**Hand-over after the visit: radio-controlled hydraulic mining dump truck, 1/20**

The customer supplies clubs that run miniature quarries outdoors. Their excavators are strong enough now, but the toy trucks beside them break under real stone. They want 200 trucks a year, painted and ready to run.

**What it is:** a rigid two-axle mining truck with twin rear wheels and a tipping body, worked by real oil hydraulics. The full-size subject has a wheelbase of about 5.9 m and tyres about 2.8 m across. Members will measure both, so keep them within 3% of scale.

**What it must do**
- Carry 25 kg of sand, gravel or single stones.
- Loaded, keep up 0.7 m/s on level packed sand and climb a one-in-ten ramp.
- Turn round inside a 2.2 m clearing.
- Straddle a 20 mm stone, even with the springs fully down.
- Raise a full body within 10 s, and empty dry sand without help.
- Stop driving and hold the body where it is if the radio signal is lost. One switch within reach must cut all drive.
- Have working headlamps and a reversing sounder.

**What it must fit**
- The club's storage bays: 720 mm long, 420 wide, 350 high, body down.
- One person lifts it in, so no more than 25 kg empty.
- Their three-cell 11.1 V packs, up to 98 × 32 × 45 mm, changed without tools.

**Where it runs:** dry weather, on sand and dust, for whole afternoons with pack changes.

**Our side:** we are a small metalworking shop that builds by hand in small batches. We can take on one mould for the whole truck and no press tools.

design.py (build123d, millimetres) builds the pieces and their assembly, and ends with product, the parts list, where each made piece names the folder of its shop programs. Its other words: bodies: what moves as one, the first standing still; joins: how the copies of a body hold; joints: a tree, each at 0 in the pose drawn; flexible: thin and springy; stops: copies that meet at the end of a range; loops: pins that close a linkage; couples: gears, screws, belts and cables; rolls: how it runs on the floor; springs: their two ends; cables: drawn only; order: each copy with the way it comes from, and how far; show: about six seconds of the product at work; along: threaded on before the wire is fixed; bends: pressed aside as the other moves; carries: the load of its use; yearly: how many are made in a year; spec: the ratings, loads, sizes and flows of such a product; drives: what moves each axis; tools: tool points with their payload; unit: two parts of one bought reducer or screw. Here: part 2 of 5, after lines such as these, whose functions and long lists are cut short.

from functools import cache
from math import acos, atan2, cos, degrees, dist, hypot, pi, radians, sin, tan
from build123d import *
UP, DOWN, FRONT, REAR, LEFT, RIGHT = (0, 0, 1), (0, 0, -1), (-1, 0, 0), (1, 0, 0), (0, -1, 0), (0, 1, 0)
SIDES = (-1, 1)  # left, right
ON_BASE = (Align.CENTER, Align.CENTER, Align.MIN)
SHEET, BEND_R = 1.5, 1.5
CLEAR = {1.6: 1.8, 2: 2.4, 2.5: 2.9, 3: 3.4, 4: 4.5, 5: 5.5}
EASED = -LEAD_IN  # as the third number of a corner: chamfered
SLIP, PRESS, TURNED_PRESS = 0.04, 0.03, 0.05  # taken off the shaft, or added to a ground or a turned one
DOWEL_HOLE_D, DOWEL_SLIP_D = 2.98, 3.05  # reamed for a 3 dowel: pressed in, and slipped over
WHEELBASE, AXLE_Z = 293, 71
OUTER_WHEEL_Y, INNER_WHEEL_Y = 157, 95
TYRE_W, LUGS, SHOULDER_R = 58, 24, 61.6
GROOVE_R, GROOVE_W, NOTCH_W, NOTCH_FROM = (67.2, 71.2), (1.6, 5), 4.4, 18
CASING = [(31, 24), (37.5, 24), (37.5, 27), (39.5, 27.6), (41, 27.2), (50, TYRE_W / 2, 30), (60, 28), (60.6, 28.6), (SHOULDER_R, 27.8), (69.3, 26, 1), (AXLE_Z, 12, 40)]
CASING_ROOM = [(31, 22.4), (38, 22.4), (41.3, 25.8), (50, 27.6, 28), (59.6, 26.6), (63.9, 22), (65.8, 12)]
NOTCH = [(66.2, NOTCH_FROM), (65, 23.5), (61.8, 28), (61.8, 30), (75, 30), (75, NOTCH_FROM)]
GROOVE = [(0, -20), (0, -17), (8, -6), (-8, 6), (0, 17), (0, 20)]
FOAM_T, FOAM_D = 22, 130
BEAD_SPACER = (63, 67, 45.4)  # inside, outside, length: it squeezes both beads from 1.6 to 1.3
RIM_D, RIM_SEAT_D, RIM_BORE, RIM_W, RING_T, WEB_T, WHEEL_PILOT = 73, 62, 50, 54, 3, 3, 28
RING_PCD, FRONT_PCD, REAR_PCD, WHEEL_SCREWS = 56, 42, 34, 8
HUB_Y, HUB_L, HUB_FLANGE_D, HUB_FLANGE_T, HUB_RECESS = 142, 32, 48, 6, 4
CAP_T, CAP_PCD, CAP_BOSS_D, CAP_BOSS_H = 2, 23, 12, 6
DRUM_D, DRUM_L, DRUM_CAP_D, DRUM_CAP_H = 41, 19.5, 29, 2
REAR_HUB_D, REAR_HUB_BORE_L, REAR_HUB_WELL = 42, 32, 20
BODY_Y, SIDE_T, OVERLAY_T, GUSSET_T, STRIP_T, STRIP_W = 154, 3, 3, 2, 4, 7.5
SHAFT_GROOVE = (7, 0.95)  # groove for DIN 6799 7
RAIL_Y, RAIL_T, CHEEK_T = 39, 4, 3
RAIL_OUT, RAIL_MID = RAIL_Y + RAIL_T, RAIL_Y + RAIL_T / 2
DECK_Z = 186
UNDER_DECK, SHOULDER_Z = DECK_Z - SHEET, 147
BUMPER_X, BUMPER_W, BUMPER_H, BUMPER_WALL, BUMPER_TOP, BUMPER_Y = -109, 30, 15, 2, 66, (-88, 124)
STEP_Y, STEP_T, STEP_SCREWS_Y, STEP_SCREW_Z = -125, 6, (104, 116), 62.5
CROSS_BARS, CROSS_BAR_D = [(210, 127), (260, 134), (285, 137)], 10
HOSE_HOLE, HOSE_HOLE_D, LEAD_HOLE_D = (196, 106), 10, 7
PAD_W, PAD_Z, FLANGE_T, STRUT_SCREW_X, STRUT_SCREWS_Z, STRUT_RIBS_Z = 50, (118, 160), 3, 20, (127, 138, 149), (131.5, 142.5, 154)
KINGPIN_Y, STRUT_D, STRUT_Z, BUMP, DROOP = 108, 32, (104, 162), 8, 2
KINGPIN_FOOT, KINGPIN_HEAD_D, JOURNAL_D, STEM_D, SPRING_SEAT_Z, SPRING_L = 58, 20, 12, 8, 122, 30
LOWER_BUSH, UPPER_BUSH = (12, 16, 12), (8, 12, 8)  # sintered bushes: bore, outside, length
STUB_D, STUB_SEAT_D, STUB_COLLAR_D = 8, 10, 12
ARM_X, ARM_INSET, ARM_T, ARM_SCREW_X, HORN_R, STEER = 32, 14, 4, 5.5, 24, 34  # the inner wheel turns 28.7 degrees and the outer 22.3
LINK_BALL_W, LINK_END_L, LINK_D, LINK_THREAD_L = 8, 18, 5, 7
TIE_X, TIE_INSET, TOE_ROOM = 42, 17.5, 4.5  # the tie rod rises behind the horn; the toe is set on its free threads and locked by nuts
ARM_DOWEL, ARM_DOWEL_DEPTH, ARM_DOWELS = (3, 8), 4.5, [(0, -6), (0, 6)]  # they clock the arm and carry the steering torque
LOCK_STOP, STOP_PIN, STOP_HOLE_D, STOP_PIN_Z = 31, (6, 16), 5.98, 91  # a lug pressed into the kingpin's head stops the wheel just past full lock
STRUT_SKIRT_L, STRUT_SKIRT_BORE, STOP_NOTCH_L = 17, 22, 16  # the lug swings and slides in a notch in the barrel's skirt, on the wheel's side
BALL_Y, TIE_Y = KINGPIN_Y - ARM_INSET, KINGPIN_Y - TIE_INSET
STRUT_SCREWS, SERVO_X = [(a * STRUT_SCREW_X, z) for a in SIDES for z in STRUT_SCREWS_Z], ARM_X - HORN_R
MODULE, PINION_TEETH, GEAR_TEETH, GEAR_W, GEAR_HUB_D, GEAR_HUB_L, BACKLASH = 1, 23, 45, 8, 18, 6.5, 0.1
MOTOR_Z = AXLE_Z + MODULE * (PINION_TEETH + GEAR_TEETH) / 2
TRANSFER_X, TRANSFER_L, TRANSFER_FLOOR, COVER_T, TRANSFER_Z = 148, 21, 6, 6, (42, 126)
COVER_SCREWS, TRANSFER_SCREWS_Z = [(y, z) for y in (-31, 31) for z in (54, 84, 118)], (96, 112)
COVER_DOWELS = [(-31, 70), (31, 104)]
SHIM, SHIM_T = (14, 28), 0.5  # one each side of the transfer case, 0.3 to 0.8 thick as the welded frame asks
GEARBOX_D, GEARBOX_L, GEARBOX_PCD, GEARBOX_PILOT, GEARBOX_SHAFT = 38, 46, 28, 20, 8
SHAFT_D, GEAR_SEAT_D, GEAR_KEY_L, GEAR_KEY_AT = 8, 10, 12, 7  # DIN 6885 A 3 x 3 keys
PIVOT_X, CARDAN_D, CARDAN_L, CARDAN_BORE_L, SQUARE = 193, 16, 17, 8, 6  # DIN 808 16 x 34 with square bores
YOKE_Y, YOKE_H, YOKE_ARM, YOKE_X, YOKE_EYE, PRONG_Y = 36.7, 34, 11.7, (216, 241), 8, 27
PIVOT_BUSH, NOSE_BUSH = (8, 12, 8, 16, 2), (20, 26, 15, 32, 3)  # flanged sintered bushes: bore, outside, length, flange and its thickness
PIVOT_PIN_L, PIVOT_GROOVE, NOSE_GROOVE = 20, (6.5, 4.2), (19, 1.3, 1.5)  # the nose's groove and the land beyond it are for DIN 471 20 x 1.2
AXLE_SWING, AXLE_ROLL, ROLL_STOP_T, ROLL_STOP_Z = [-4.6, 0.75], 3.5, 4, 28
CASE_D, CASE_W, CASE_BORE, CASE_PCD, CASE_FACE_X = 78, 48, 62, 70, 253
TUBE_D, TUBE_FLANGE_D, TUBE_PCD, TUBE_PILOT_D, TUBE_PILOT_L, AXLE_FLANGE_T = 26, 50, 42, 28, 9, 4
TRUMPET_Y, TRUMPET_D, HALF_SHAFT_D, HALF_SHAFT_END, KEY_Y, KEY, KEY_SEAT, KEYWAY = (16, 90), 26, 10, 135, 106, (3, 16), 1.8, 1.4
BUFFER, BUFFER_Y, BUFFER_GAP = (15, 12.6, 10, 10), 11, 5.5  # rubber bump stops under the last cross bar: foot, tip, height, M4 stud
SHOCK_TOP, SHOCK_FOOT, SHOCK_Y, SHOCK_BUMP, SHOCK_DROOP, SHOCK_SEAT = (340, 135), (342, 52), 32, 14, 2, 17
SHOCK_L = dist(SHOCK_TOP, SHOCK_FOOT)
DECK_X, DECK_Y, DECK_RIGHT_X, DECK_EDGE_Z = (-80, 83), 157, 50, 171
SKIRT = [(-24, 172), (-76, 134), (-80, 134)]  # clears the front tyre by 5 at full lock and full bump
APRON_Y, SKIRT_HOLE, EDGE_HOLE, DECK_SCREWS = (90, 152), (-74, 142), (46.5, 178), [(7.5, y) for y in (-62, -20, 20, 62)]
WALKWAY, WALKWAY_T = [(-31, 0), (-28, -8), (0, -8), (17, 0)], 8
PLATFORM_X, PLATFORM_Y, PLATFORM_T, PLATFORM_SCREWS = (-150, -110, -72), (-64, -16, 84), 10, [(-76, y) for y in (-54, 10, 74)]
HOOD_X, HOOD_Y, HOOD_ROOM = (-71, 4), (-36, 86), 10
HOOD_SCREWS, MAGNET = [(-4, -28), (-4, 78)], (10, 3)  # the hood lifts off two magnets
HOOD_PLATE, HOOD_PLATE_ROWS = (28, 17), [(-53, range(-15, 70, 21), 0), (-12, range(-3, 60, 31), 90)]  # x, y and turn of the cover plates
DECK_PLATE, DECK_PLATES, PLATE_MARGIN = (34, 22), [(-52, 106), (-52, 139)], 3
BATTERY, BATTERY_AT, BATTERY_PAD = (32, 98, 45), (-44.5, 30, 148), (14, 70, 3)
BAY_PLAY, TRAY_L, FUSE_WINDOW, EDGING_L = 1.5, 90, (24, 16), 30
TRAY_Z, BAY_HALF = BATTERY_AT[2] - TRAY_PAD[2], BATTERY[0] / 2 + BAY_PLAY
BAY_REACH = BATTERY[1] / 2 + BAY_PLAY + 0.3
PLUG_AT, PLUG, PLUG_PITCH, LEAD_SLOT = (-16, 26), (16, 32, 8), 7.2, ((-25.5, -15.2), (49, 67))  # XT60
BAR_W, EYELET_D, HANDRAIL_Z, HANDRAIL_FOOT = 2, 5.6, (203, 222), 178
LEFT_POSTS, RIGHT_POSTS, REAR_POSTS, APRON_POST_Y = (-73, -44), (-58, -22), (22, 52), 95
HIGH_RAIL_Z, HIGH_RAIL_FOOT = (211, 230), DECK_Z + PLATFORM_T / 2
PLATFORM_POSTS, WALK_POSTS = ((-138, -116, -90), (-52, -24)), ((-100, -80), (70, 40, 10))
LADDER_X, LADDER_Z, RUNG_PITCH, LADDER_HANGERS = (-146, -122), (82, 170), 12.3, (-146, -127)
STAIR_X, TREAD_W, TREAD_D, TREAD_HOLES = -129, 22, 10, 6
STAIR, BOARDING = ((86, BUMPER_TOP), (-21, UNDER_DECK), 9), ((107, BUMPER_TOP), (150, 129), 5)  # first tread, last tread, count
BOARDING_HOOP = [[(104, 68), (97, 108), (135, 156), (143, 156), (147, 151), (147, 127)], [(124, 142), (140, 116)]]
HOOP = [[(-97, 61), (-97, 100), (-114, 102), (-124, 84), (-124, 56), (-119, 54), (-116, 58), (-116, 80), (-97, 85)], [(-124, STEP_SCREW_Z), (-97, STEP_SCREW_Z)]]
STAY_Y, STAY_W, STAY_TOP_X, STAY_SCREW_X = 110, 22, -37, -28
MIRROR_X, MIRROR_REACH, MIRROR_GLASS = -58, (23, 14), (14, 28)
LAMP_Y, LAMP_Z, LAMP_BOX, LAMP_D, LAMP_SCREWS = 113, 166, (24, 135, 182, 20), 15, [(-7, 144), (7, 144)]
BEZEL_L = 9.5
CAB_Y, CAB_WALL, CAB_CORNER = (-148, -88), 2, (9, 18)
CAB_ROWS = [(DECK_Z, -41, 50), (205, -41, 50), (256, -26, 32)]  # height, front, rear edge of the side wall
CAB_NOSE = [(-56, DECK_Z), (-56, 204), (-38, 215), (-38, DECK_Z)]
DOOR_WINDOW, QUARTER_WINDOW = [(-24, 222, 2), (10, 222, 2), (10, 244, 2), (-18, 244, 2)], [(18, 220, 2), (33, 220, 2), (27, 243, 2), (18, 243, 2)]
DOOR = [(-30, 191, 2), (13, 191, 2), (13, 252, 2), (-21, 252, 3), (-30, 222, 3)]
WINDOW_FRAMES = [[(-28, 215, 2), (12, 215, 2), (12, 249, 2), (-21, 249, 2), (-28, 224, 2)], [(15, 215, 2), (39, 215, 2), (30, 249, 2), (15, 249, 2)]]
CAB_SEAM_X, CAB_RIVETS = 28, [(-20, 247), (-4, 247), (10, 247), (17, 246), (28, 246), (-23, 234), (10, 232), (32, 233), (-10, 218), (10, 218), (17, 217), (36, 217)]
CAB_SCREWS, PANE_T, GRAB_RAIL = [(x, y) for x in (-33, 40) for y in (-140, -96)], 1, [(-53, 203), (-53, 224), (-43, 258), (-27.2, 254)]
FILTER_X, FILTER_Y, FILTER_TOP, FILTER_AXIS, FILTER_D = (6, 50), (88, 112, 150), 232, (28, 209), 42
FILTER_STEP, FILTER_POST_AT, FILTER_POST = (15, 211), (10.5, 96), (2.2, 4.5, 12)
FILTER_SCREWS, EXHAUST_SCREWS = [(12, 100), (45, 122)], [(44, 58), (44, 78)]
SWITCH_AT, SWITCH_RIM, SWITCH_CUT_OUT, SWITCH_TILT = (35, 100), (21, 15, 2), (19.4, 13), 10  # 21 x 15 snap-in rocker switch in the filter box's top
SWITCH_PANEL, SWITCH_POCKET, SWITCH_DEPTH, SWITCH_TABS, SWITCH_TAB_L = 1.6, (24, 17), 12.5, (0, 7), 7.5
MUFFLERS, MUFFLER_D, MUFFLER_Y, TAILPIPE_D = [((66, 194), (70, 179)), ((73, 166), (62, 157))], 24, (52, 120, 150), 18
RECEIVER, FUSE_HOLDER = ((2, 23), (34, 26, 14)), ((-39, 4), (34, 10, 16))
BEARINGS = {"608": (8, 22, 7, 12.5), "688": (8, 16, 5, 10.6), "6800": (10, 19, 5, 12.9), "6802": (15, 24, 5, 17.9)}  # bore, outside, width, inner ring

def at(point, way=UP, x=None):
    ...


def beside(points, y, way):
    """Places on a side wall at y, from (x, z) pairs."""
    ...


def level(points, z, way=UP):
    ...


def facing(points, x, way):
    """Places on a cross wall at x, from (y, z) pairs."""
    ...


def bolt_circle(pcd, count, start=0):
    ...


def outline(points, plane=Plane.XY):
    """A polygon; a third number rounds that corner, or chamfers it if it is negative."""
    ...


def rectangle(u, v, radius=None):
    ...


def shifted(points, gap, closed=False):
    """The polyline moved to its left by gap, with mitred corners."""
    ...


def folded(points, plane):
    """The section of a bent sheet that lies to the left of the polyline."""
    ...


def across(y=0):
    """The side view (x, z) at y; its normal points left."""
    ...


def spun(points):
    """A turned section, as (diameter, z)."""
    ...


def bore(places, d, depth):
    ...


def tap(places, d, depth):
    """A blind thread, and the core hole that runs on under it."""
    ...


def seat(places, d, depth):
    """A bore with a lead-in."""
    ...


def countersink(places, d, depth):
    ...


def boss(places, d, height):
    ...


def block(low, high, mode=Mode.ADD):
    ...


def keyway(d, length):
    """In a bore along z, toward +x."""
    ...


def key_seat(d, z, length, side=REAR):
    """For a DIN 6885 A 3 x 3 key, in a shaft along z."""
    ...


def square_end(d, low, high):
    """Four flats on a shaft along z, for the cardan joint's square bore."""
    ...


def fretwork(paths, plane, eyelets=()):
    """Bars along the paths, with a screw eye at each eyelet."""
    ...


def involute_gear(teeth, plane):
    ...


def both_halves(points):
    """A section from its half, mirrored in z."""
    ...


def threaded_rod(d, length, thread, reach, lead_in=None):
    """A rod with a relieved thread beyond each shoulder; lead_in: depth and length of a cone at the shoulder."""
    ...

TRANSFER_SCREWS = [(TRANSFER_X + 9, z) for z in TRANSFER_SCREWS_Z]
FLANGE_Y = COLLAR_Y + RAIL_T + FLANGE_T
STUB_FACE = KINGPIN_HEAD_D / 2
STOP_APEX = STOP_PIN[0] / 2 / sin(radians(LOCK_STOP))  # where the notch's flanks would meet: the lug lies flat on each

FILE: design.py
@cache
def make_strut_barrel():
    length, roof = STRUT_Z[1] - STRUT_Z[0], SPRING_SEAT_Z + SPRING_L - STRUT_Z[0]
    lower, upper, shelf = LOWER_BUSH[1], UPPER_BUSH[1], length - UPPER_BUSH[2]
    mouth = (STOP_APEX + STRUT_D) * tan(radians(LOCK_STOP))
    with BuildPart() as barrel:
        revolve(spun([(lower, 0, EASED), (STRUT_SKIRT_BORE, 0), (STRUT_SKIRT_BORE, -STRUT_SKIRT_L, EASED), (STRUT_D, -STRUT_SKIRT_L, -1), (STRUT_D, length, -1), (upper, length, EASED), (upper, shelf),
                      (STEM_D + 0.5, shelf), (STEM_D + 0.5, roof), (lower - 2, roof), (lower - 2, LOWER_BUSH[2]), (lower, LOWER_BUSH[2])]), Axis.Z)
        extrude(outline([(0, -STOP_APEX), (mouth, STRUT_D), (-mouth, STRUT_D)], Plane.XY.offset(-STRUT_SKIRT_L)), STOP_NOTCH_L, mode=Mode.SUBTRACT)
    return barrel.part


@cache
def make_strut_flange():
    with BuildPart() as flange:
        extrude(outline(rectangle((-PAD_W / 2, PAD_W / 2), PAD_Z, 2), Plane.XZ), FLANGE_T / 2, both=True)
        bore(beside(STRUT_SCREWS, FLANGE_T / 2, 1), CLEAR[3], FLANGE_T)
    return flange.part


@cache
def make_strut_rib():
    back, r = FLANGE_Y - KINGPIN_Y, STRUT_D / 2
    with BuildPart() as rib:
        extrude(outline([(7, back), (PAD_W / 2 - 1, back), (PAD_W / 2 - 1, back + 2), (r + 1, -4), (7, -4)]), GUSSET_T / 2, both=True)
        bore([at((0, 0, GUSSET_T / 2))], STRUT_D, GUSSET_T)
    return rib.part


KINGPIN_TOP = STRUT_Z[1] + DROOP


@cache
def make_kingpin():
    head, shoulder, top = (z - KINGPIN_FOOT for z in (STRUT_Z[0] - BUMP, SPRING_SEAT_Z, KINGPIN_TOP))
    journal, stem = JOURNAL_D - SLIP, STEM_D - SLIP
    with BuildPart() as pin:
        revolve(spun([(0, 0), (KINGPIN_HEAD_D, 0), (KINGPIN_HEAD_D, head), (journal, head), (journal, shoulder, -0.3), (stem, shoulder), (stem, top, EASED), (0, top)]), Axis.Z)
        tap([at((0, 0, top))], 4, 9)
        bore([at((0, STUB_FACE, AXLE_Z - KINGPIN_FOOT), RIGHT)], STUB_SEAT_D, KINGPIN_HEAD_D)
        bore([at((0, STUB_FACE, STOP_PIN_Z - KINGPIN_FOOT), RIGHT)], STOP_HOLE_D, STUB_FACE)
        tap(level([(a * ARM_SCREW_X, 0) for a in SIDES], 0, DOWN), 3, 5.5)
        bore(level(ARM_DOWELS, 0, DOWN), DOWEL_HOLE_D, ARM_DOWEL_DEPTH)
    return pin.part


HUB_BEARINGS_Y = (HUB_Y, HUB_Y + HUB_L - HUB_RECESS - BEARINGS["688"][2])
STUB_END = HUB_Y + HUB_L - HUB_RECESS + 0.1 - KINGPIN_Y


@cache
def make_stub_axle():
    tight, collar, start = STUB_SEAT_D + PRESS, HUB_Y - KINGPIN_Y, 1 - STUB_FACE
    with BuildPart() as stub:
        revolve(spun([(0, start), (tight - 1, start), (tight, start + 1), (tight, STUB_FACE), (STUB_COLLAR_D, STUB_FACE), (STUB_COLLAR_D, collar - 2), (STUB_D + 2, collar - 1), (STUB_D + 2, collar), (STUB_D, collar),
                      (STUB_D, STUB_END, EASED), (0, STUB_END)]), Axis.Z)
        tap([at((0, 0, STUB_END))], 4, 9)
    return stub.part


@cache
def make_steering_arm():
    with BuildPart() as arm:
        extrude(outline([(-10, -10, 8), (4, -10, 8), (TIE_X + 5, -TIE_INSET - 7, 4.9), (TIE_X + 5, -TIE_INSET + 5, 4.9), (8, 10, 8), (-10, 10, 8)]), ARM_T / 2, both=True)
        bore(level([(ARM_X, -ARM_INSET), (TIE_X, -TIE_INSET), (-ARM_SCREW_X, 0), (ARM_SCREW_X, 0)], ARM_T / 2), CLEAR[3], ARM_T)
        bore(level(ARM_DOWELS, ARM_T / 2), DOWEL_SLIP_D, ARM_T)
    return arm.part


TIE_ROD_L, TIE_THREAD_L = 2 * (TIE_Y - LINK_END_L - TOE_ROOM), LINK_THREAD_L + TOE_ROOM


def make_tie_rod():
    return threaded_rod(LINK_D, TIE_ROD_L, 3, TIE_THREAD_L)


def make_drag_link():
    return threaded_rod(LINK_D, BALL_Y - 2 * LINK_END_L, 3, LINK_THREAD_L)


FRONT_SPRING = dict(wire=1.6, outer=11.6, active_coils=8, free_length=36, fitted_length=SPRING_L)
REAR_SPRING = dict(wire=2.2, outer=15, active_coils=8, free_length=round(SHOCK_L - 2 * SHOCK_SEAT + 3), fitted_length=SHOCK_L - 2 * SHOCK_SEAT)


def tube(inside, outside, length, corner=None):
    with BuildPart() as ring:
        revolve(spun(rectangle((inside, outside), (0, length), corner)), Axis.Z)
    return ring.part


@cache
def make_front_spring():
    return tube(FRONT_SPRING["outer"] - 2 * FRONT_SPRING["wire"], FRONT_SPRING["outer"], FRONT_SPRING["fitted_length"])


@cache
def make_rear_spring():
    return tube(REAR_SPRING["outer"] - 2 * REAR_SPRING["wire"], REAR_SPRING["outer"], REAR_SPRING["fitted_length"])


# ---------------------------------------------------------------- wheels

@cache
def make_tyre():
    with BuildPart() as groove:
        loft([outline([*shifted(GROOVE, w / 2), *shifted(GROOVE, -w / 2)[::-1]], Plane.YZ.offset(r)) for r, w in zip(GROOVE_R, GROOVE_W)], ruled=True)
        for s in SIDES:
            extrude(outline([(r, s * z) for r, z in NOTCH], Plane.XZ), NOTCH_W / 2, both=True)
    with BuildPart() as tyre:
        with BuildSketch(Plane.XZ):
            add(outline(both_halves(CASING)))
            add(outline(both_halves(CASING_ROOM)), mode=Mode.SUBTRACT)
        revolve(axis=Axis.Z)
        with PolarLocations(0, LUGS):
            add(groove.part, mode=Mode.SUBTRACT)
    return tyre.part


@cache
def make_foam_insert():
    return tube(BEAD_SPACER[1], FOAM_D, FOAM_T)


@cache
def make_bead_spacer():
    """Stands between the beads, so that the ring's screws clamp both against the rim."""
    return tube(*BEAD_SPACER)


def rim(pcd):
    half, web, ring = RIM_W / 2, WEB_T / 2, RIM_W / 2 - RING_T
    with BuildPart() as wheel:
        revolve(spun([(WHEEL_PILOT, -web), (RIM_BORE, -web), (RIM_BORE, -half), (RIM_D - 1, -half), (RIM_D, 0.5 - half), (RIM_D, -ring), (RIM_SEAT_D, -ring), (RIM_SEAT_D, ring, EASED),
                      (RIM_BORE, ring), (RIM_BORE, web), (WHEEL_PILOT, web)]), Axis.Z)
        tap(level(bolt_circle(RING_PCD, 4), ring), 2.5, 7)
        bore(level(bolt_circle(pcd, WHEEL_SCREWS), web), CLEAR[2.5], WEB_T)
    return wheel.part


@cache
def make_front_rim():
    return rim(FRONT_PCD)


@cache
def make_rear_rim():
    return rim(REAR_PCD)


@cache
def make_bead_ring():
    with BuildPart() as ring:
        Cylinder(RIM_D / 2, RING_T, align=ON_BASE)
        bore([at((0, 0, RING_T))], RIM_BORE, RING_T)
        countersink(level(bolt_circle(RING_PCD, 4), RING_T), 2.5, RING_T)
    return ring.part


@cache
def make_front_hub():
    web, (_, race, w, _) = OUTER_WHEEL_Y - WEB_T / 2 - HUB_Y, BEARINGS["688"]
    pilot, deep = WHEEL_PILOT - 0.1, HUB_L - HUB_RECESS - w
    with BuildPart() as hub:
        revolve(spun([(race, 0, EASED), (pilot, 0, EASED), (pilot, web - HUB_FLANGE_T), (HUB_FLANGE_D, web - HUB_FLANGE_T), (HUB_FLANGE_D, web), (pilot, web), (pilot, HUB_L, EASED),
                      (race, HUB_L, EASED), (race, deep), (race - 3, deep), (race - 3, w), (race, w)]), Axis.Z)
        bore(level(bolt_circle(FRONT_PCD, WHEEL_SCREWS), web), 2.5, HUB_FLANGE_T)
        tap(level(bolt_circle(CAP_PCD, 6), HUB_L), 2, 5)
    return hub.part


@cache
def make_hub_cap():
    d, top = WHEEL_PILOT - 0.1, CAP_T + CAP_BOSS_H
    with BuildPart() as cap:
        revolve(spun([(0, 0), (d, 0), (d, CAP_T), (CAP_BOSS_D, CAP_T), (CAP_BOSS_D, top - 0.8), (CAP_BOSS_D - 1.6, top), (0, top)]), Axis.Z)
        bore(level(bolt_circle(CAP_PCD, 6), CAP_T), 2.2, CAP_T)
    return cap.part


@cache
def make_rear_hub():
    """Spacer between the twin wheels, keyed to the half shaft."""
    inner, outer = INNER_WHEEL_Y + WEB_T / 2 - TRUMPET_Y[1], OUTER_WHEEL_Y - WEB_T / 2 - TRUMPET_Y[1]
    pilot, end = WHEEL_PILOT - 0.1, outer + WEB_T + 2.5
    with BuildPart() as hub:
        revolve(spun([(HALF_SHAFT_D, 0, -0.3), (12.6, 0), (12.6, 1), (pilot - 1, 1), (pilot, 1.5), (pilot, inner), (REAR_HUB_D, inner), (REAR_HUB_D, outer), (pilot, outer), (pilot, end - 0.5), (pilot - 1, end),
                      (REAR_HUB_WELL, end), (REAR_HUB_WELL, REAR_HUB_BORE_L), (HALF_SHAFT_D, REAR_HUB_BORE_L)]), Axis.Z)
        keyway(HALF_SHAFT_D, REAR_HUB_BORE_L)
        tap(level(bolt_circle(REAR_PCD, WHEEL_SCREWS), outer) + level(bolt_circle(REAR_PCD, WHEEL_SCREWS), inner, DOWN), 2.5, 9)
    return hub.part


@cache
def make_hub_drum():
    top = DRUM_L + DRUM_CAP_H
    with BuildPart() as drum:
        revolve(spun([(WHEEL_PILOT, 0, EASED), (DRUM_D, 0), (DRUM_D, DRUM_L - 0.5), (DRUM_D - 1, DRUM_L), (DRUM_CAP_D, DRUM_L), (DRUM_CAP_D, top - 0.5), (DRUM_CAP_D - 1, top), (0, top), (0, 3), (WHEEL_PILOT, 3)]), Axis.Z)
        bore(level(bolt_circle(REAR_PCD, WHEEL_SCREWS), DRUM_L), 2.7, DRUM_L)
    return drum.part


# ---------------------------------------------------------------- transfer case and rear axle

COVER_X = TRANSFER_X + TRANSFER_L
GEARBOX_SCREWS = [(y, MOTOR_Z + z) for y, z in bolt_circle(GEARBOX_PCD, 4, 45)]
GEAR_X = TRANSFER_X + TRANSFER_FLOOR
TRANSFER_Y = RAIL_Y - SHIM_T
GEAR_L, GEAR_SCREW_AT = GEAR_HUB_L + GEAR_W, GEAR_HUB_L / 2
GEAR_FROM = (GEAR_X + COVER_X - GEAR_L) / 2
GREASE_PORT = at((GEAR_FROM + GEAR_SCREW_AT, 0, TRANSFER_Z[1]))  # over the pinion's set screw
CARDAN_SCREW_AT, SQUARE_L = CARDAN_L - CARDAN_BORE_L / 2, CARDAN_BORE_L + 0.2
OUTPUT_SHAFT_X = (GEAR_X - BEARINGS["688"][2], PIVOT_X - CARDAN_L + CARDAN_BORE_L)
PINION_SHAFT_X = (PIVOT_X + CARDAN_L - CARDAN_BORE_L, CASE_FACE_X + TUBE_PILOT_L)  # square end, and the shoulder behind the bevel
TUBE_SCREWS = bolt_circle(TUBE_PCD, 4, 45)


def transfer_outline(plane):
    low, high = TRANSFER_Z
    return outline([(-20, low, 6), (20, low, 6), (TRANSFER_Y, low + 8, 3), (TRANSFER_Y, high, 3), (-TRANSFER_Y, high, 3), (-TRANSFER_Y, low + 8, 3)], plane)


def make_transfer_case():
    race, w = BEARINGS["688"][1:3]
    with BuildPart() as case:
        extrude(transfer_outline(Plane.YZ.offset(TRANSFER_X)), TRANSFER_L)
        bore(facing([(0, AXLE_Z)], COVER_X, REAR), MODULE * (GEAR_TEETH + 5), TRANSFER_L - TRANSFER_FLOOR)
        bore(facing([(0, MOTOR_Z)], COVER_X, REAR), GEARBOX_PCD + 7, TRANSFER_L - TRANSFER_FLOOR)
        seat(facing([(0, AXLE_Z)], GEAR_X, REAR), race, w)
        bore(facing([(0, AXLE_Z)], GEAR_X, REAR), race - 3, TRANSFER_FLOOR)
        bore(facing([(0, MOTOR_Z)], GEAR_X, REAR), GEARBOX_PILOT, TRANSFER_FLOOR)
        bore(facing(GEARBOX_SCREWS, GEAR_X, REAR), CLEAR[3], TRANSFER_FLOOR)
        tap(facing(COVER_SCREWS, COVER_X, REAR), 3, 6)
        bore(facing(COVER_DOWELS, COVER_X, REAR), DOWEL_HOLE_D, 6)
        tap([p for s in SIDES for p in beside(TRANSFER_SCREWS, s * TRANSFER_Y, s)], 3, 8.5)
        bore([GREASE_PORT], 4, 8)  # reaches the pinion's set screw and takes grease; an M4 screw shuts it against sand
    return case.part


def make_transfer_cover():
    race, w = BEARINGS["688"][1:3]
    with BuildPart() as cover:
        extrude(transfer_outline(Plane.YZ.offset(COVER_X)), COVER_T)
        seat(facing([(0, AXLE_Z)], COVER_X, FRONT), race, w)
        bore(facing([(0, AXLE_Z)], COVER_X, FRONT), race - 3, COVER_T)
        bore(facing(COVER_SCREWS, COVER_X, FRONT), CLEAR[3], COVER_T)
        bore(facing(COVER_DOWELS, COVER_X, FRONT), DOWEL_SLIP_D, COVER_T)
    return cover.part


@cache
def make_case_shim():
    with BuildPart() as shim:
        with BuildSketch(Plane.XZ):
            with Locations((TRANSFER_SCREWS[0][0], sum(TRANSFER_SCREWS_Z) / 2)):
                RectangleRounded(*SHIM, 2)
        extrude(amount=SHIM_T / 2, both=True)
        bore(beside(TRANSFER_SCREWS, SHIM_T / 2, 1), CLEAR[3], SHIM_T)
    return shim.part


def spur_gear(teeth, shaft):
    """Hub first, then the teeth; a set screw bears on the key."""
    with BuildPart() as gear:
        extrude(involute_gear(teeth, Plane.XY.offset(GEAR_HUB_L)), GEAR_W)
        boss([at((0, 0, 0))], GEAR_HUB_D, GEAR_HUB_L)
        bore([at((0, 0, GEAR_L))], shaft, GEAR_L)
        keyway(shaft, GEAR_L)
        bore([at((GEAR_HUB_D / 2, 0, GEAR_SCREW_AT), REAR)], 3, GEAR_HUB_D / 2 - shaft / 2 - KEYWAY)
    return gear.part


def make_pinion():
    return spur_gear(PINION_TEETH, GEARBOX_SHAFT)


def make_transfer_gear():
    return spur_gear(GEAR_TEETH, GEAR_SEAT_D)


def make_output_shaft():
    journal, hub = SHAFT_D - 0.01, GEAR_SEAT_D - 0.01
    front, rear, end = (x - OUTPUT_SHAFT_X[0] for x in (GEAR_X, COVER_X - 0.1, OUTPUT_SHAFT_X[1]))
    with BuildPart() as shaft:
        revolve(spun([(0, 0), (journal, 0, EASED), (journal, front), (hub, front), (hub, rear), (journal, rear), (journal, end, EASED), (0, end)]), Axis.Z)
        key_seat(GEAR_SEAT_D, front + GEAR_KEY_AT, GEAR_KEY_L)
        square_end(SHAFT_D, end - SQUARE_L, end)
    return shaft.part


NOSE_CLIP_X = YOKE_X[0] - NOSE_BUSH[4] - NOSE_GROOVE[1]
TUBE_NOSE_X = (NOSE_CLIP_X - NOSE_GROOVE[2], YOKE_X[1] + NOSE_BUSH[4] + 0.1)
ROLL_STOP_X = CASE_FACE_X - AXLE_FLANGE_T - ROLL_STOP_T
PIVOT_SCREW_Y = YOKE_Y - YOKE_ARM / 2


def make_pivot_yoke():
    """Its arms reach forward to the pivot pins, and its prongs back between the roll stop's fingers."""
    inner, half = YOKE_Y - YOKE_ARM, YOKE_H / 2
    front, rear, tip = (x - PIVOT_X for x in (*YOKE_X, ROLL_STOP_X + ROLL_STOP_T + 1))
    side = [(front, inner, 5.5), (-YOKE_EYE, inner, 1), (-YOKE_EYE, YOKE_Y, 1), (tip, YOKE_Y, 0.5), (tip, PRONG_Y, 0.5), (rear, PRONG_Y, 5.5)]
    with BuildPart() as yoke:
        extrude(outline([*side, *[(p[0], -p[1], p[2]) for p in side[::-1]]]), half, both=True)
        seat([at((rear, 0, 0), REAR), at((front, 0, 0), FRONT)], NOSE_BUSH[1], rear - front)
        bore([at((0, s * YOKE_Y, 0), (0, s, 0)) for s in SIDES], PIVOT_BUSH[0], YOKE_ARM)
        bore(level([(0, s * PIVOT_SCREW_Y) for s in SIDES], half), 4, half)
    return yoke.part


@cache
def make_pivot_pin():
    """A set screw in the yoke's arm stands in its groove."""
    d, (groove, w), middle = PIVOT_BUSH[0] - SLIP, PIVOT_GROOVE, YOKE_ARM / 2
    with BuildPart() as pin:
        revolve(spun([(0, 0), (d, 0, EASED), (d, middle - w / 2), (groove, middle - w / 2), (groove, middle + w / 2), (d, middle + w / 2), (d, PIVOT_PIN_L, EASED), (0, PIVOT_PIN_L)]), Axis.Z)
    return pin.part


def make_torque_tube():
    """It carries both bearings of the bevel pinion, so that no play of the nose reaches the mesh."""
    nose, pilot, (groove, slot, land) = NOSE_BUSH[0] - SLIP, TUBE_PILOT_D - SLIP, NOSE_GROOVE
    (_, front, front_w, _), (_, rear, rear_w, _) = BEARINGS["688"], BEARINGS["608"]
    shoulder, face, end = (x - TUBE_NOSE_X[0] for x in (TUBE_NOSE_X[1], CASE_FACE_X, PINION_SHAFT_X[1]))
    with BuildPart() as pipe:
        revolve(spun([(front, 0, -0.3), (nose, 0, -0.3), (nose, land), (groove, land), (groove, land + slot), (nose, land + slot), (nose, shoulder), (TUBE_D, shoulder), (TUBE_D, face - AXLE_FLANGE_T),
                      (TUBE_FLANGE_D, face - AXLE_FLANGE_T), (TUBE_FLANGE_D, face), (pilot, face), (pilot, end, -0.5), (rear, end, EASED), (rear, end - rear_w), (rear - 4, end - rear_w), (rear - 4, end - rear_w - 1),
                      (front - 3, end - rear_w - 1), (front - 3, front_w), (front, front_w)]), Axis.Z)
        bore(level(TUBE_SCREWS, face), CLEAR[4], AXLE_FLANGE_T)
    return pipe.part


def make_roll_stop():
    """Plate on the torque tube's flange; its fingers land flat on the yoke's prongs at the end of the roll."""
    a, web, tip = radians(AXLE_ROLL), TUBE_FLANGE_D / 2, YOKE_Y + 2
    face = lambda y: YOKE_H / 2 / cos(a) + y * tan(a)
    half = both_halves([(web, face(web), 0.5), (tip, face(tip)), (tip, ROLL_STOP_Z, 3)][::-1])
    with BuildPart() as stop:
        extrude(outline([*half, *[(-p[0], *p[1:]) for p in half[::-1]]], Plane.YZ), ROLL_STOP_T)
        bore(facing([(0, 0)], 0, FRONT), TUBE_D + 0.3, ROLL_STOP_T)
        bore(facing(TUBE_SCREWS, 0, FRONT), CLEAR[4], ROLL_STOP_T)
    return stop.part


CASE_SCREWS = bolt_circle(CASE_PCD, 6)
SHOCK_LUG = (SHOCK_FOOT[0] - WHEELBASE, SHOCK_FOOT[1] - AXLE_Z)
SHOCK_BAR_D, SHOCK_BAR_Y = 8, SHOCK_Y - LINK_BALL_W / 2
BUFFER_X, BUFFER_Z = CROSS_BARS[-1][0], CROSS_BARS[-1][1] - CROSS_BAR_D / 2 - BUFFER_GAP - BUFFER[2]


def make_axle_case():
    face, half, r, flange = CASE_FACE_X - WHEELBASE, CASE_W / 2, CASE_D / 2, TUBE_FLANGE_D / 2
    (lug_x, lug_z), pad_x, pad_z = SHOCK_LUG, BUFFER_X - WHEELBASE, BUFFER_Z - AXLE_Z
    on_rim = lambda angle: bolt_circle(CASE_D, 1, angle)[0]
    with BuildPart() as case:
        with BuildSketch(Plane.XZ):
            Circle(r)
            add(outline([(face, -flange), on_rim(246), on_rim(56), (pad_x + 11, pad_z, 3), (pad_x - 11, pad_z, 3), (face, flange)]))
            add(outline([on_rim(284), (lug_x + 8, lug_z - 7, 7), (lug_x + 8, lug_z + 8, 7), (r, lug_z + 8, 8.5), (r, 0), (0, 0)]))
        extrude(amount=half, both=True)
        seat([at((0, s * half, 0), (0, s, 0)) for s in SIDES], CASE_BORE, half)
        bore(beside([SHOCK_LUG], half, 1), SHOCK_BAR_D, CASE_W)
        tap([p for s in SIDES for p in beside(CASE_SCREWS, s * half, s)], 3, 7)
        seat([at((face, 0, 0), FRONT)], TUBE_PILOT_D, 14)
        tap(facing(TUBE_SCREWS, face, FRONT), 4, 9.2)
        tap(level([(pad_x, s * BUFFER_Y) for s in SIDES], pad_z), 4, BUFFER[3] + 1.2)
    return case.part


def make_shock_bar():
    d = SHOCK_BAR_D + PRESS
    with BuildPart() as bar:
        revolve(spun(both_halves([(d, SHOCK_BAR_Y - 1), (d - 0.6, SHOCK_BAR_Y), (0, SHOCK_BAR_Y)])), Axis.Z)
        tap([at((0, 0, SHOCK_BAR_Y)), at((0, 0, -SHOCK_BAR_Y), DOWN)], 4, 9.5)
    return bar.part


INNER_BEARING_Y = TRUMPET_Y[0] + 8


@cache
def make_trumpet():
    (start, end), face, pilot = TRUMPET_Y, CASE_W / 2, CASE_BORE - SLIP
    (_, big, w, _), race = BEARINGS["6802"], BEARINGS["6800"][1]
    with BuildPart() as trumpet:
        revolve(spun([(big, start, EASED), (pilot - 1, start), (pilot, start + 0.5), (pilot, face), (CASE_D, face), (CASE_D, face + AXLE_FLANGE_T), (50, face + AXLE_FLANGE_T), (TRUMPET_D, 58), (TRUMPET_D, end),
                      (race, end, EASED), (race, end - w), (race - 3, end - w), (race - 3, INNER_BEARING_Y + w), (race, INNER_BEARING_Y + w), (race, start + w, EASED), (big, start + w)]), Axis.Z)
        bore(level(CASE_SCREWS, face + AXLE_FLANGE_T), CLEAR[3], AXLE_FLANGE_T)
    return trumpet.part


SIDE_GEAR_Y, SIDE_GEAR_D, HUB_NUT_Y = (2, 10), 8, TRUMPET_Y[1] + REAR_HUB_BORE_L + 0.2  # the nut seats on the shaft's shoulder and leaves the bearings free


@cache
def make_half_shaft():
    d, inner, start = HALF_SHAFT_D - 0.01, SIDE_GEAR_D - SLIP, SIDE_GEAR_Y[0] + 0.5
    groove, clip = SHAFT_GROOVE[0], INNER_BEARING_Y - SHAFT_GROOVE[1]
    with BuildPart() as shaft:
        revolve(spun([(0, start), (inner - 1, start), (inner, start + 0.5), (inner, clip - 1.8), (d, clip - 1.8), (d, clip), (groove, clip), (groove, INNER_BEARING_Y), (d, INNER_BEARING_Y),
                      (d, HUB_NUT_Y - 0.2), (d - 0.4, HUB_NUT_Y), (6.3, HUB_NUT_Y), (6.3, HUB_NUT_Y + 1.8), (8, HUB_NUT_Y + 1.8), (8, HALF_SHAFT_END - 1), (6, HALF_SHAFT_END), (0, HALF_SHAFT_END)]), Axis.Z)
        block((SIDE_GEAR_D / 2 - 1, -5, 0), (5, 5, SIDE_GEAR_Y[1] + 1), Mode.SUBTRACT)
        key_seat(HALF_SHAFT_D, KEY_Y, KEY[1])
    return shaft.part


# ---------------------------------------------------------------- deck

FOLD = SHEET + BEND_R
LAMP_HOLES = [(s * (LAMP_Y + y), z) for s in SIDES for y, z in LAMP_SCREWS]
STAY_SCREWS = [(STAY_SCREW_X, s * y) for s in SIDES for y in STEP_SCREWS_Y]
RAIL_SCREWS = {-1: [(x, HANDRAIL_FOOT) for x in LEFT_POSTS + REAR_POSTS], 1: [(x, HANDRAIL_FOOT) for x in RIGHT_POSTS]}

SWITCH_LEAD_HOLE = (SWITCH_AT[0] + sum(SWITCH_TABS) / 2, SWITCH_AT[1])
HOOD_TOP = DECK_Z + HOOD_ROOM + SHEET


def plate_holes(size):
    return rectangle(*[(PLATE_MARGIN - v / 2, v / 2 - PLATE_MARGIN) for v in size])


HOOD_PLATES_AT = [Pos(x, y, HOOD_TOP) * Rot(0, 0, turn) for x, ys, turn in HOOD_PLATE_ROWS for y in ys]
DECK_PLATES_AT = level(DECK_PLATES, DECK_Z)
HOOD_PLATE_SCREWS, DECK_PLATE_SCREWS = ([plate * Pos(hole) for plate in plates for hole in plate_holes(size)] for plates, size in ((HOOD_PLATES_AT, HOOD_PLATE), (DECK_PLATES_AT, DECK_PLATE)))

def make_deck():
    (front, rear), low, notch = DECK_X, SKIRT[1][1], RAIL_OUT + 3
    with BuildPart() as deck:
        extrude(folded([(DECK_Y, low), (DECK_Y, DECK_Z), (-DECK_Y, DECK_Z), (-DECK_Y, low)], Plane.YZ.offset(front)), rear - front)
        extrude(outline([(front, DECK_Z), (rear, DECK_Z), (rear, DECK_EDGE_Z), *SKIRT], Plane.XZ), DECK_Y, both=True, mode=Mode.INTERSECT)
        block((DECK_RIGHT_X, notch, low), (rear, DECK_Y, DECK_Z), Mode.SUBTRACT)
        for s in SIDES:  # aprons behind the lamps
            block((front, s * (APRON_Y[0] - 2), UNDER_DECK), (front + FOLD + 1, s * (DECK_Y - FOLD), DECK_Z), Mode.SUBTRACT)
            extrude(folded([(front + FOLD + 1, DECK_Z), (front, DECK_Z), (front, low)], across(s * APRON_Y[0])), APRON_Y[1] - APRON_Y[0], dir=(0, s, 0))
        block((rear - FOLD - 1, -notch, UNDER_DECK), (rear, FOLD - DECK_Y, DECK_Z), Mode.SUBTRACT)
        extrude(folded([(rear, DECK_EDGE_Z), (rear, DECK_Z), (rear - FOLD - 1, DECK_Z)], across(-notch - 2)), APRON_Y[1] - notch - 2, dir=LEFT)
        x, y, _ = BATTERY_AT
        block((x - BAY_HALF, y - BAY_REACH, UNDER_DECK), (x + BAY_HALF, y + BAY_REACH, DECK_Z), Mode.SUBTRACT)  # bay for a 98 x 32 x 45 pack
        extrude(outline(rectangle(*LEAD_SLOT, 3), Plane.XY.offset(UNDER_DECK)), SHEET, mode=Mode.SUBTRACT)
        bore(level(DECK_SCREWS + HOOD_SCREWS + PLATFORM_SCREWS + FILTER_SCREWS, DECK_Z), CLEAR[3], SHEET)
        bore(level(CAB_SCREWS + STAY_SCREWS + EXHAUST_SCREWS, DECK_Z), CLEAR[2], SHEET)
        bore(level([SWITCH_LEAD_HOLE], DECK_Z), LEAD_HOLE_D, SHEET)
        bore(DECK_PLATE_SCREWS, 1.6, SHEET)
        bore(beside([EDGE_HOLE], -DECK_Y, -1), CLEAR[1.6], SHEET)
        for s in SIDES:
            bore(beside(RAIL_SCREWS[s], s * DECK_Y, s), CLEAR[2], SHEET)
            bore(beside([SKIRT_HOLE], s * DECK_Y, s), CLEAR[2.5], SHEET)
            bore(facing([(s * APRON_POST_Y, HANDRAIL_FOOT)], front, FRONT), CLEAR[2], SHEET)
            bore(facing([(s * LAMP_Y, LAMP_Z)], front, FRONT), LEAD_HOLE_D, SHEET)
        bore(facing(LAMP_HOLES, front, FRONT), CLEAR[3], SHEET)
    return deck.part


def make_walkway():
    with BuildPart() as walk:
        extrude(outline(WALKWAY), WALKWAY_T)
    return walk.part


def make_battery_tray():
    (x, y, _), half = BATTERY_AT, BAY_HALF + SHEET
    with BuildPart() as tray:
        extrude(folded([(x - half, UNDER_DECK), (x - half, TRAY_Z - SHEET), (x + half, TRAY_Z - SHEET), (x + half, UNDER_DECK)], across(y)), TRAY_L / 2, both=True)
        with BuildSketch(Plane.XY.offset(TRAY_Z)):  # the fuse is changed through this window
            with Locations((x, FUSE_HOLDER[0][1])):
                RectangleRounded(*FUSE_WINDOW, 2)
        extrude(amount=-SHEET, mode=Mode.SUBTRACT)
    return tray.part


def make_hood():
    (front, rear), (left, right), top = HOOD_X, HOOD_Y, HOOD_TOP
    with BuildPart() as hood:
        extrude(folded([(right, DECK_Z), (right, top), (left, top), (left, DECK_Z)], Plane.YZ.offset(front + FOLD + 0.5)), rear - front - 2 * FOLD - 1)
        extrude(folded([(rear, DECK_Z), (rear, top), (front, top), (front, DECK_Z)], across(left + FOLD + 0.5)), right - left - 2 * FOLD - 1, dir=RIGHT)
        bore(HOOD_PLATE_SCREWS, 1.6, SHEET)
    return hood.part


def cover_plate(size):
    with BuildPart() as plate:
        with BuildSketch():
            RectangleRounded(*size, 1)
        extrude(amount=SHEET)
        bore(level(plate_holes(size), SHEET), CLEAR[1.6], SHEET)
    return plate.part


@cache
def make_hood_plate():
    return cover_plate(HOOD_PLATE)


@cache
def make_deck_plate():
    return cover_plate(DECK_PLATE)


STAIR_HEAD_SCREWS = [(STAIR_X + a * TREAD_HOLES, STAIR[1][0]) for a in SIDES]
PLATFORM_RAIL_SCREWS = (beside([(x, HIGH_RAIL_FOOT) for x in PLATFORM_POSTS[0] + LADDER_HANGERS], PLATFORM_Y[0], -1) + facing([(y, HIGH_RAIL_FOOT) for y in PLATFORM_POSTS[1]], PLATFORM_X[0], FRONT)
                        + beside([(x, HIGH_RAIL_FOOT) for x in WALK_POSTS[0]], PLATFORM_Y[2], 1) + facing([(y, HIGH_RAIL_FOOT) for y in WALK_POSTS[1]], PLATFORM_X[1], FRONT))


def make_platform():
    (nose, walk, rear), (left, middle, right) = PLATFORM_X, PLATFORM_Y
    with BuildPart() as platform:
        extrude(outline([(nose, left, 1.5), (rear, left, 1.5), (rear, right, 1.5), (walk, right, 1.5), (walk, middle, 1.5), (nose, middle, 1.5)], Plane.XY.offset(DECK_Z)), PLATFORM_T)
        tap(PLATFORM_RAIL_SCREWS, 2, 5)
        tap(level(PLATFORM_SCREWS, DECK_Z, DOWN), 3, 6)
        tap(level(STAIR_HEAD_SCREWS, DECK_Z, DOWN), 2, 5)
    return platform.part


def corner_rail(corner, turn, side_end, side_posts, front_end, front_posts, heights, foot, eyelets=(), extra=()):
    """A fretwork railing, folded round a front corner: one leg runs rearward along the side, the other toward y = turn across the front."""
    x, y = corner
    top = heights[1]
    side = [[(x + BEND_R, z), (side_end + BAR_W / 2, z)] for z in heights] + [[(p, foot), (p, top)] for p in side_posts]
    front = [[(y + turn * BEND_R, z), (front_end + turn * BAR_W / 2, z)] for z in heights] + [[(p, foot), (p, top)] for p in front_posts]
    quarter = [(x + 4, y - turn * SHEET), (x - SHEET, y - turn * SHEET), (x - SHEET, y + turn * 4)]
    with BuildPart() as rail:
        extrude(fretwork(side + list(extra), across(y), [*[(p, foot) for p in side_posts], *eyelets]), SHEET, dir=(0, -turn, 0))
        extrude(fretwork(front, Plane.YZ.offset(x), [(p, foot) for p in front_posts]), SHEET, dir=FRONT)
        for z in heights:
            extrude(folded(quarter[::-turn], Plane.XY.offset(z - BAR_W / 2)), BAR_W)
    return rail.part


MIRROR_EYES = [(MIRROR_X, z) for z in HANDRAIL_Z]


def make_left_handrail():
    return corner_rail((DECK_X[0], -DECK_Y), 1, LEFT_POSTS[1], LEFT_POSTS, PLATFORM_Y[0] - 6, [-APRON_POST_Y], HANDRAIL_Z, HANDRAIL_FOOT, MIRROR_EYES)


def make_right_handrail():
    tail = [[(RIGHT_POSTS[1], HANDRAIL_Z[1]), (-6, HANDRAIL_Z[1]), (-2, HANDRAIL_Z[1] + 5), (2, HANDRAIL_Z[0] - 3)]]
    return corner_rail((DECK_X[0], DECK_Y), -1, RIGHT_POSTS[1], RIGHT_POSTS, PLATFORM_Y[2] + 6, [APRON_POST_Y], HANDRAIL_Z, HANDRAIL_FOOT, MIRROR_EYES, tail)


def make_platform_rail():
    return corner_rail((PLATFORM_X[0], PLATFORM_Y[0]), 1, PLATFORM_POSTS[0][-1], PLATFORM_POSTS[0], PLATFORM_POSTS[1][-1], PLATFORM_POSTS[1], HIGH_RAIL_Z, HIGH_RAIL_FOOT)


def make_walk_rail():
    return corner_rail((PLATFORM_X[1], PLATFORM_Y[2]), -1, WALK_POSTS[0][-1], WALK_POSTS[0], WALK_POSTS[1][-1], WALK_POSTS[1], HIGH_RAIL_Z, HIGH_RAIL_FOOT)


def make_rear_handrail():
    (first, second), (middle, top), end = REAR_POSTS, (z - 1 for z in HANDRAIL_Z), DECK_X[1] - 4
    paths = [[(first, HANDRAIL_FOOT), (first, top), (second + 5, top), (end, middle), (first, middle)], [(second, HANDRAIL_FOOT), (second, top)]]
    with BuildPart() as rail:
        extrude(fretwork(paths, across(-DECK_Y), [(x, HANDRAIL_FOOT) for x in REAR_POSTS]), SHEET)
    return rail.part


def make_ladder():
    (front, rear), (low, high) = LADDER_X, LADDER_Z
    rungs = [[(front, low + k * RUNG_PITCH), (rear, low + k * RUNG_PITCH)] for k in range(8)]
    strings = [[(x, low - BAR_W / 2), (x, high + 4)] for x in (front, front + BAR_W, front + 2 * BAR_W)] + [[(rear, low - BAR_W / 2), (rear, high + 4), (LADDER_HANGERS[1], high + 12), (LADDER_HANGERS[1], HIGH_RAIL_FOOT)]]
    with BuildPart() as ladder:
        extrude(fretwork(rungs + strings + [[(front, high), (front, HIGH_RAIL_FOOT)]], across(PLATFORM_Y[0]), [(x, HIGH_RAIL_FOOT) for x in LADDER_HANGERS]), SHEET)
    return ladder.part


def treads(flight):
    (y0, z0), (y1, z1), count = flight
    return [(y0 + (y1 - y0) * k / (count - 1), z0 + (z1 - z0) * k / (count - 1)) for k in range(count)]


@cache
def make_tread():
    with BuildPart() as tread:
        Box(TREAD_W, TREAD_D, SHEET, align=ON_BASE)
        bore(level([(a * TREAD_HOLES, 0) for a in SIDES], SHEET), CLEAR[2], SHEET)
    return tread.part


def stringer_band(flight):
    (y0, z0), (y1, z1), _ = flight
    half = TREAD_D / 2 + 2.5
    return [(y0 - half, z0), (y0 + half, z0), (y1 + half, z1 + SHEET), (y1 - half, z1 + SHEET)]


@cache
def make_stair_stringer():
    feet = [(y + 4, z) for y, z in treads(STAIR)[1::3]]
    paths = [[feet[0], (feet[0][0], feet[0][1] + 42), (feet[2][0], feet[2][1] + 42), feet[2]], [feet[1], (feet[1][0], feet[1][1] + 42)], [(y, z + 24) for y, z in feet[::2]]]
    with BuildPart() as stringer:
        extrude(outline(stringer_band(STAIR), Plane.YZ), SHEET / 2, both=True)
        extrude(fretwork(paths, Plane.YZ), SHEET / 2, both=True)
    return stringer.part


@cache
def make_boarding_stringer():
    with BuildPart() as stringer:
        extrude(outline(stringer_band(BOARDING), Plane.YZ), SHEET / 2, both=True)
        extrude(fretwork(BOARDING_HOOP, Plane.YZ), SHEET / 2, both=True)
    return stringer.part


@cache
def make_step_hoop():
    with BuildPart() as hoop:
        extrude(fretwork(HOOP, Plane.YZ, [(-y, STEP_SCREW_Z) for y in STEP_SCREWS_Y]), SHEET / 2, both=True)
    return hoop.part


@cache
def make_deck_stay():
    holes = [y - STAY_Y for y in STEP_SCREWS_Y]
    with BuildPart() as stay:
        extrude(folded([(STAY_SCREW_X + 5, UNDER_DECK), (STAY_TOP_X, UNDER_DECK), (BUMPER_X, STEP_SCREW_Z + 7), (BUMPER_X, STEP_SCREW_Z - 10)], Plane.XZ), STAY_W / 2, both=True)
        bore(level([(STAY_SCREW_X, y) for y in holes], UNDER_DECK), CLEAR[2], SHEET)
        bore(facing([(y, STEP_SCREW_Z) for y in holes], BUMPER_X, FRONT), CLEAR[2], SHEET)
    return stay.part


@cache
def make_mirror():
    """Glass holder on two arms; symmetric about its middle height, so that one shape serves both sides."""
    half, (back, out), (w, h) = (HANDRAIL_Z[1] - HANDRAIL_Z[0]) / 2, MIRROR_REACH, MIRROR_GLASS
    with BuildPart() as mirror_:
        extrude(outline(rectangle((back - w / 2, back + w / 2), (-h / 2, h / 2), 2), across(out)), 2.5, dir=RIGHT)
        boss(beside([(back, 0)], out + 2.5, 1), 6, 1.2)
        bore(beside([(back, 0)], out + 3.7, 1), 2.5, 1)
        for z in (-half, half):
            boss(beside([(0, z)], 0, 1), EYELET_D, 5)
            extrude(outline([(1.5, 1), (back - w / 2 + 3, out - 1), (back - w / 2 + 3, out + 2.5), (1.5, 4.5)], Plane.XY.offset(z - 1.5)), 3)
            bore(beside([(0, z)], 0, -1), 1.7, 5)
    return mirror_.part


@cache
def make_lamp_housing():
    w, low, high, deep = LAMP_BOX
    with BuildPart() as housing:
        extrude(outline(rectangle((-w / 2, w / 2), (low, high), 1), Plane.YZ), deep, dir=FRONT)
        extrude(outline(rectangle((-w / 2, w / 2), (LAMP_Z + 9, high), 1), Plane.YZ), deep + 4, dir=FRONT)
        extrude(outline(rectangle((-w / 2, w / 2), (low + 2, low + 16), 1), Plane.YZ), deep + 6, dir=FRONT)
        bore([at((-deep, 0, LAMP_Z), FRONT)], LAMP_D - 3, 6)
        bore([at((-deep, 0, LAMP_Z), FRONT)], LEAD_HOLE_D, deep)
        tap(facing(LAMP_SCREWS, 0, REAR), 3, 6)
    return housing.part


@cache
def make_lamp_bezel():
    spigot = LAMP_D - 3 + TURNED_PRESS
    with BuildPart() as bezel:
        revolve(spun([(5.1, -4), (spigot - 0.6, -4), (spigot, -3.5), (spigot, 0), (LAMP_D, 0), (LAMP_D, BEZEL_L - 0.5), (LAMP_D - 1, BEZEL_L), (LAMP_D - 3, BEZEL_L), (5.1, 1.5)]), Axis.Z)
    return bezel.part


def cab_plan(z, front, rear, inset=0):
    (left, right), (long, wide) = CAB_Y, CAB_CORNER
    points = [(front, left), (rear, left), (rear + long, left + wide), (rear + long, right - wide), (rear, right), (front, right)]
    return outline(shifted(points, inset, closed=True), Plane.XY.offset(z))


def on_cab(z, column):
    """x of the cab's sloping front (1) or rear (2) at a height."""
    low, high = CAB_ROWS[1:]
    return low[column] + (high[column] - low[column]) * (z - low[0]) / (high[0] - low[0])


CAB_MID, CAB_ROOF = sum(CAB_Y) / 2, CAB_ROWS[2][0]
SCREEN_Z, SCREEN_W, BACKLIGHT_W = (218, 250), 48, 16
SCREEN_LEAN = degrees(atan2(CAB_ROWS[2][1] - CAB_ROWS[1][1], CAB_ROOF - CAB_ROWS[1][0]))
GRAB_Y = CAB_Y[0] + 4


def make_cab():
    (left, right), (long, wide) = CAB_Y, CAB_CORNER
    rows = [(CAB_ROWS[0][0] - 1, *CAB_ROWS[0][1:]), CAB_ROWS[1], (CAB_ROOF - CAB_WALL, on_cab(CAB_ROOF - CAB_WALL, 1), on_cab(CAB_ROOF - CAB_WALL, 2))]
    with BuildPart() as cab:
        loft([cab_plan(*row) for row in CAB_ROWS], ruled=True)
        extrude(outline(CAB_NOSE, across(left)), right - left, dir=RIGHT)
        extrude(outline(rectangle((-22, 14), (left + 4, right - 4), 3), Plane.XY.offset(CAB_ROOF)), 1.5)  # roof hatch
        loft([cab_plan(*row, CAB_WALL) for row in rows], ruled=True, mode=Mode.SUBTRACT)
        extrude(outline([(x, z if z > DECK_Z + 5 else DECK_Z) for x, z in shifted(CAB_NOSE[::-1], CAB_WALL, closed=True)], across(left + 8)), right - left - 16, dir=RIGHT, mode=Mode.SUBTRACT)
        for y, s in zip(CAB_Y, SIDES):
            with BuildSketch(across(y)):  # door seam
                add(outline(DOOR))
                add(outline([(*p, 1.2) for p in shifted(DOOR, 0.8, closed=True)]), mode=Mode.SUBTRACT)
            extrude(amount=0.6, dir=(0, -s, 0), mode=Mode.SUBTRACT)
            for frame in WINDOW_FRAMES:
                extrude(outline(frame, across(y)), 0.5, dir=(0, s, 0))
            boss(beside(CAB_RIVETS, y, s), 3, 1.3)
            for z in (192, 200, 208):  # louvres behind the door
                block((18, y, z), (42, y + s * 0.8, z + 2))
            block((CAB_SEAM_X - 0.4, y - s * 0.6, DECK_Z), (CAB_SEAM_X + 0.4, y + s, WINDOW_FRAMES[1][0][1]), Mode.SUBTRACT)  # panel seam
            block((2, y, 211), (10, y + s * 1.5, 213))  # door handle
            boss([at((14.5, y, z)) for z in (197, 244)], 2.4, 6)  # hinges
        for window in (DOOR_WINDOW, QUARTER_WINDOW):
            extrude(outline(window, across(left - 1)), right - left + 2, dir=RIGHT, mode=Mode.SUBTRACT)
        extrude(outline(rectangle((CAB_MID - SCREEN_W / 2, CAB_MID + SCREEN_W / 2), SCREEN_Z, 2), Plane.YZ.offset(-22)), 20, dir=FRONT, mode=Mode.SUBTRACT)
        extrude(outline(rectangle((CAB_MID - BACKLIGHT_W / 2, CAB_MID + BACKLIGHT_W / 2), (225, 245), 2), Plane.YZ.offset(36)), 25, mode=Mode.SUBTRACT)
        for y, s in zip(CAB_Y, SIDES):  # slit windows in the rear corners
            slit = [(on_cab(z, 2) + long * f, z) for z, f in ((225, 0.3), (225, 0.75), (245, 0.75), (245, 0.3))]
            extrude(outline(slit, across(y)), wide, dir=(0, -s, 0), mode=Mode.SUBTRACT)
        for x, y in CAB_SCREWS:  # screw lugs, tied to the side walls
            s = 1 if y > CAB_MID else -1
            block((x - 3, y - 3 * s, DECK_Z), (x + 3, y + 7 * s, DECK_Z + 8))
        bore(level(CAB_SCREWS, DECK_Z, DOWN), 1.7, 8)
        bore([at((GRAB_RAIL[0][0], GRAB_Y, GRAB_RAIL[0][1] + 6))], BAR_W + 0.1, 9)
    return cab.part


def make_cab_seat():
    """Floor pan with seat, steering column and wheel."""
    with BuildPart() as chair:
        block((-26, CAB_MID - 12, DECK_Z), (26, CAB_MID + 12, DECK_Z + 3))
        extrude(outline([(2, DECK_Z), (20, DECK_Z), (25, 232, 2), (20, 233, 2), (16, 210, 2), (-2, 210, 2), (-2, 204), (2, 202)], across(CAB_MID)), 10, both=True)
        extrude(outline([(-26, DECK_Z), (-18, DECK_Z), (-12, 220), (-15, 221)], across(CAB_MID)), 2, both=True)
        with Locations(Location((-13.5, CAB_MID, 221), (0, 30, 0))):
            Torus(8, 1.1)
            Box(2.4, 16, 2)
    return chair.part


@cache
def make_side_pane():
    with BuildPart() as pane:
        extrude(outline([(-27, 218, 1), (38, 218, 1), (30, 247, 1), (-20, 247, 1)], Plane.XZ), PANE_T / 2, both=True)
    return pane.part


def make_windscreen():
    with BuildPart() as pane:
        extrude(outline(rectangle((-18, 18), (-SCREEN_W / 2 - 2, SCREEN_W / 2 + 2), 1)), PANE_T)
    return pane.part


GRAB_BEND_R = 3


def make_grab_rail():
    with BuildPart() as rail:
        with BuildLine(Plane.XZ) as path:
            FilletPolyline(*GRAB_RAIL, radius=GRAB_BEND_R)
        with BuildSketch(Plane(path.line @ 0, z_dir=path.line % 0)):
            Circle(BAR_W / 2)
        sweep(path=path.line)
    return rail.part


def make_filter_box():
    (front, rear), (inner, middle, outer), (step_x, step_z) = FILTER_X, FILTER_Y, FILTER_STEP
    with BuildPart() as box:
        extrude(outline([(front, DECK_Z), (rear, DECK_Z), (rear, FILTER_TOP, 2), (step_x, FILTER_TOP), (step_x, step_z), (front, step_z)], across(inner)), middle - inner, dir=RIGHT)
        block((front, middle, DECK_Z), (rear, outer, FILTER_AXIS[1] - 9))
        bore(beside([FILTER_AXIS], outer, 1), FILTER_D, outer - middle)
        for size, corner, top in ((SWITCH_POCKET, 5.5, FILTER_TOP - SWITCH_PANEL), (SWITCH_CUT_OUT, 0.55, FILTER_TOP)):
            with BuildSketch(Plane.XY.offset(DECK_Z)):
                with Locations(SWITCH_AT):
                    RectangleRounded(*size, corner)
            extrude(amount=top - DECK_Z, mode=Mode.SUBTRACT)
        bore(beside([FILTER_AXIS], middle, 1), CLEAR[4], middle - inner)
        tap(level(FILTER_SCREWS, DECK_Z, DOWN), 3, 6)
        tap(level([FILTER_POST_AT], step_z), 2, 5)
    return box.part


def make_filter_drum():
    length, d = FILTER_Y[2] - FILTER_Y[1], FILTER_D - 0.2
    with BuildPart() as drum:
        revolve(spun([(0, 0), (d, 0), (d, length - 14), (d - 2, length - 14), (d - 2, length - 11), (d, length - 11), (d, length - 5), (d - 4, length - 5), (d - 4, length + 2), (d - 6, length + 3), (0, length + 3)]), Axis.Z)
        tap([at((0, 0, 0), DOWN)], 4, 8)
    return drum.part


def make_exhaust():
    """Two mufflers with their tail pipes, on a tab."""
    inner, outer, mouth = MUFFLER_Y
    with BuildPart() as exhaust:
        for (x, z), (x1, z1) in MUFFLERS:
            boss(beside([(x, z)], inner, 1), MUFFLER_D, outer - inner)
            boss(beside([(x, z)], outer - 14, 1), MUFFLER_D + 2, 3)
            root, tip = Vector(x, outer - 5, z), Vector(x1, mouth, z1)
            boss([at(root, tip - root)], TAILPIPE_D, (tip - root).length)
            bore([at(tip, tip - root)], TAILPIPE_D - 2.4, (tip - root).length - 10)
        (x, z), (x1, z1) = MUFFLERS[0][0], MUFFLERS[1][0]
        extrude(outline([(x - 3, z), (x1 - 3, z1), (x1 + 3, z1), (x + 3, z)], across(inner + 4)), 40, dir=RIGHT)
        block((EXHAUST_SCREWS[0][0] - 4, inner, DECK_Z), (x - 6, EXHAUST_SCREWS[1][1] + 6, DECK_Z + 2.5))
        bore(beside([m[0] for m in MUFFLERS], inner, -1), MUFFLER_D - 3, outer - inner - 3.2)
        bore(level(EXHAUST_SCREWS, DECK_Z + 2.5), CLEAR[2], 2.5)
    return exhaust.part
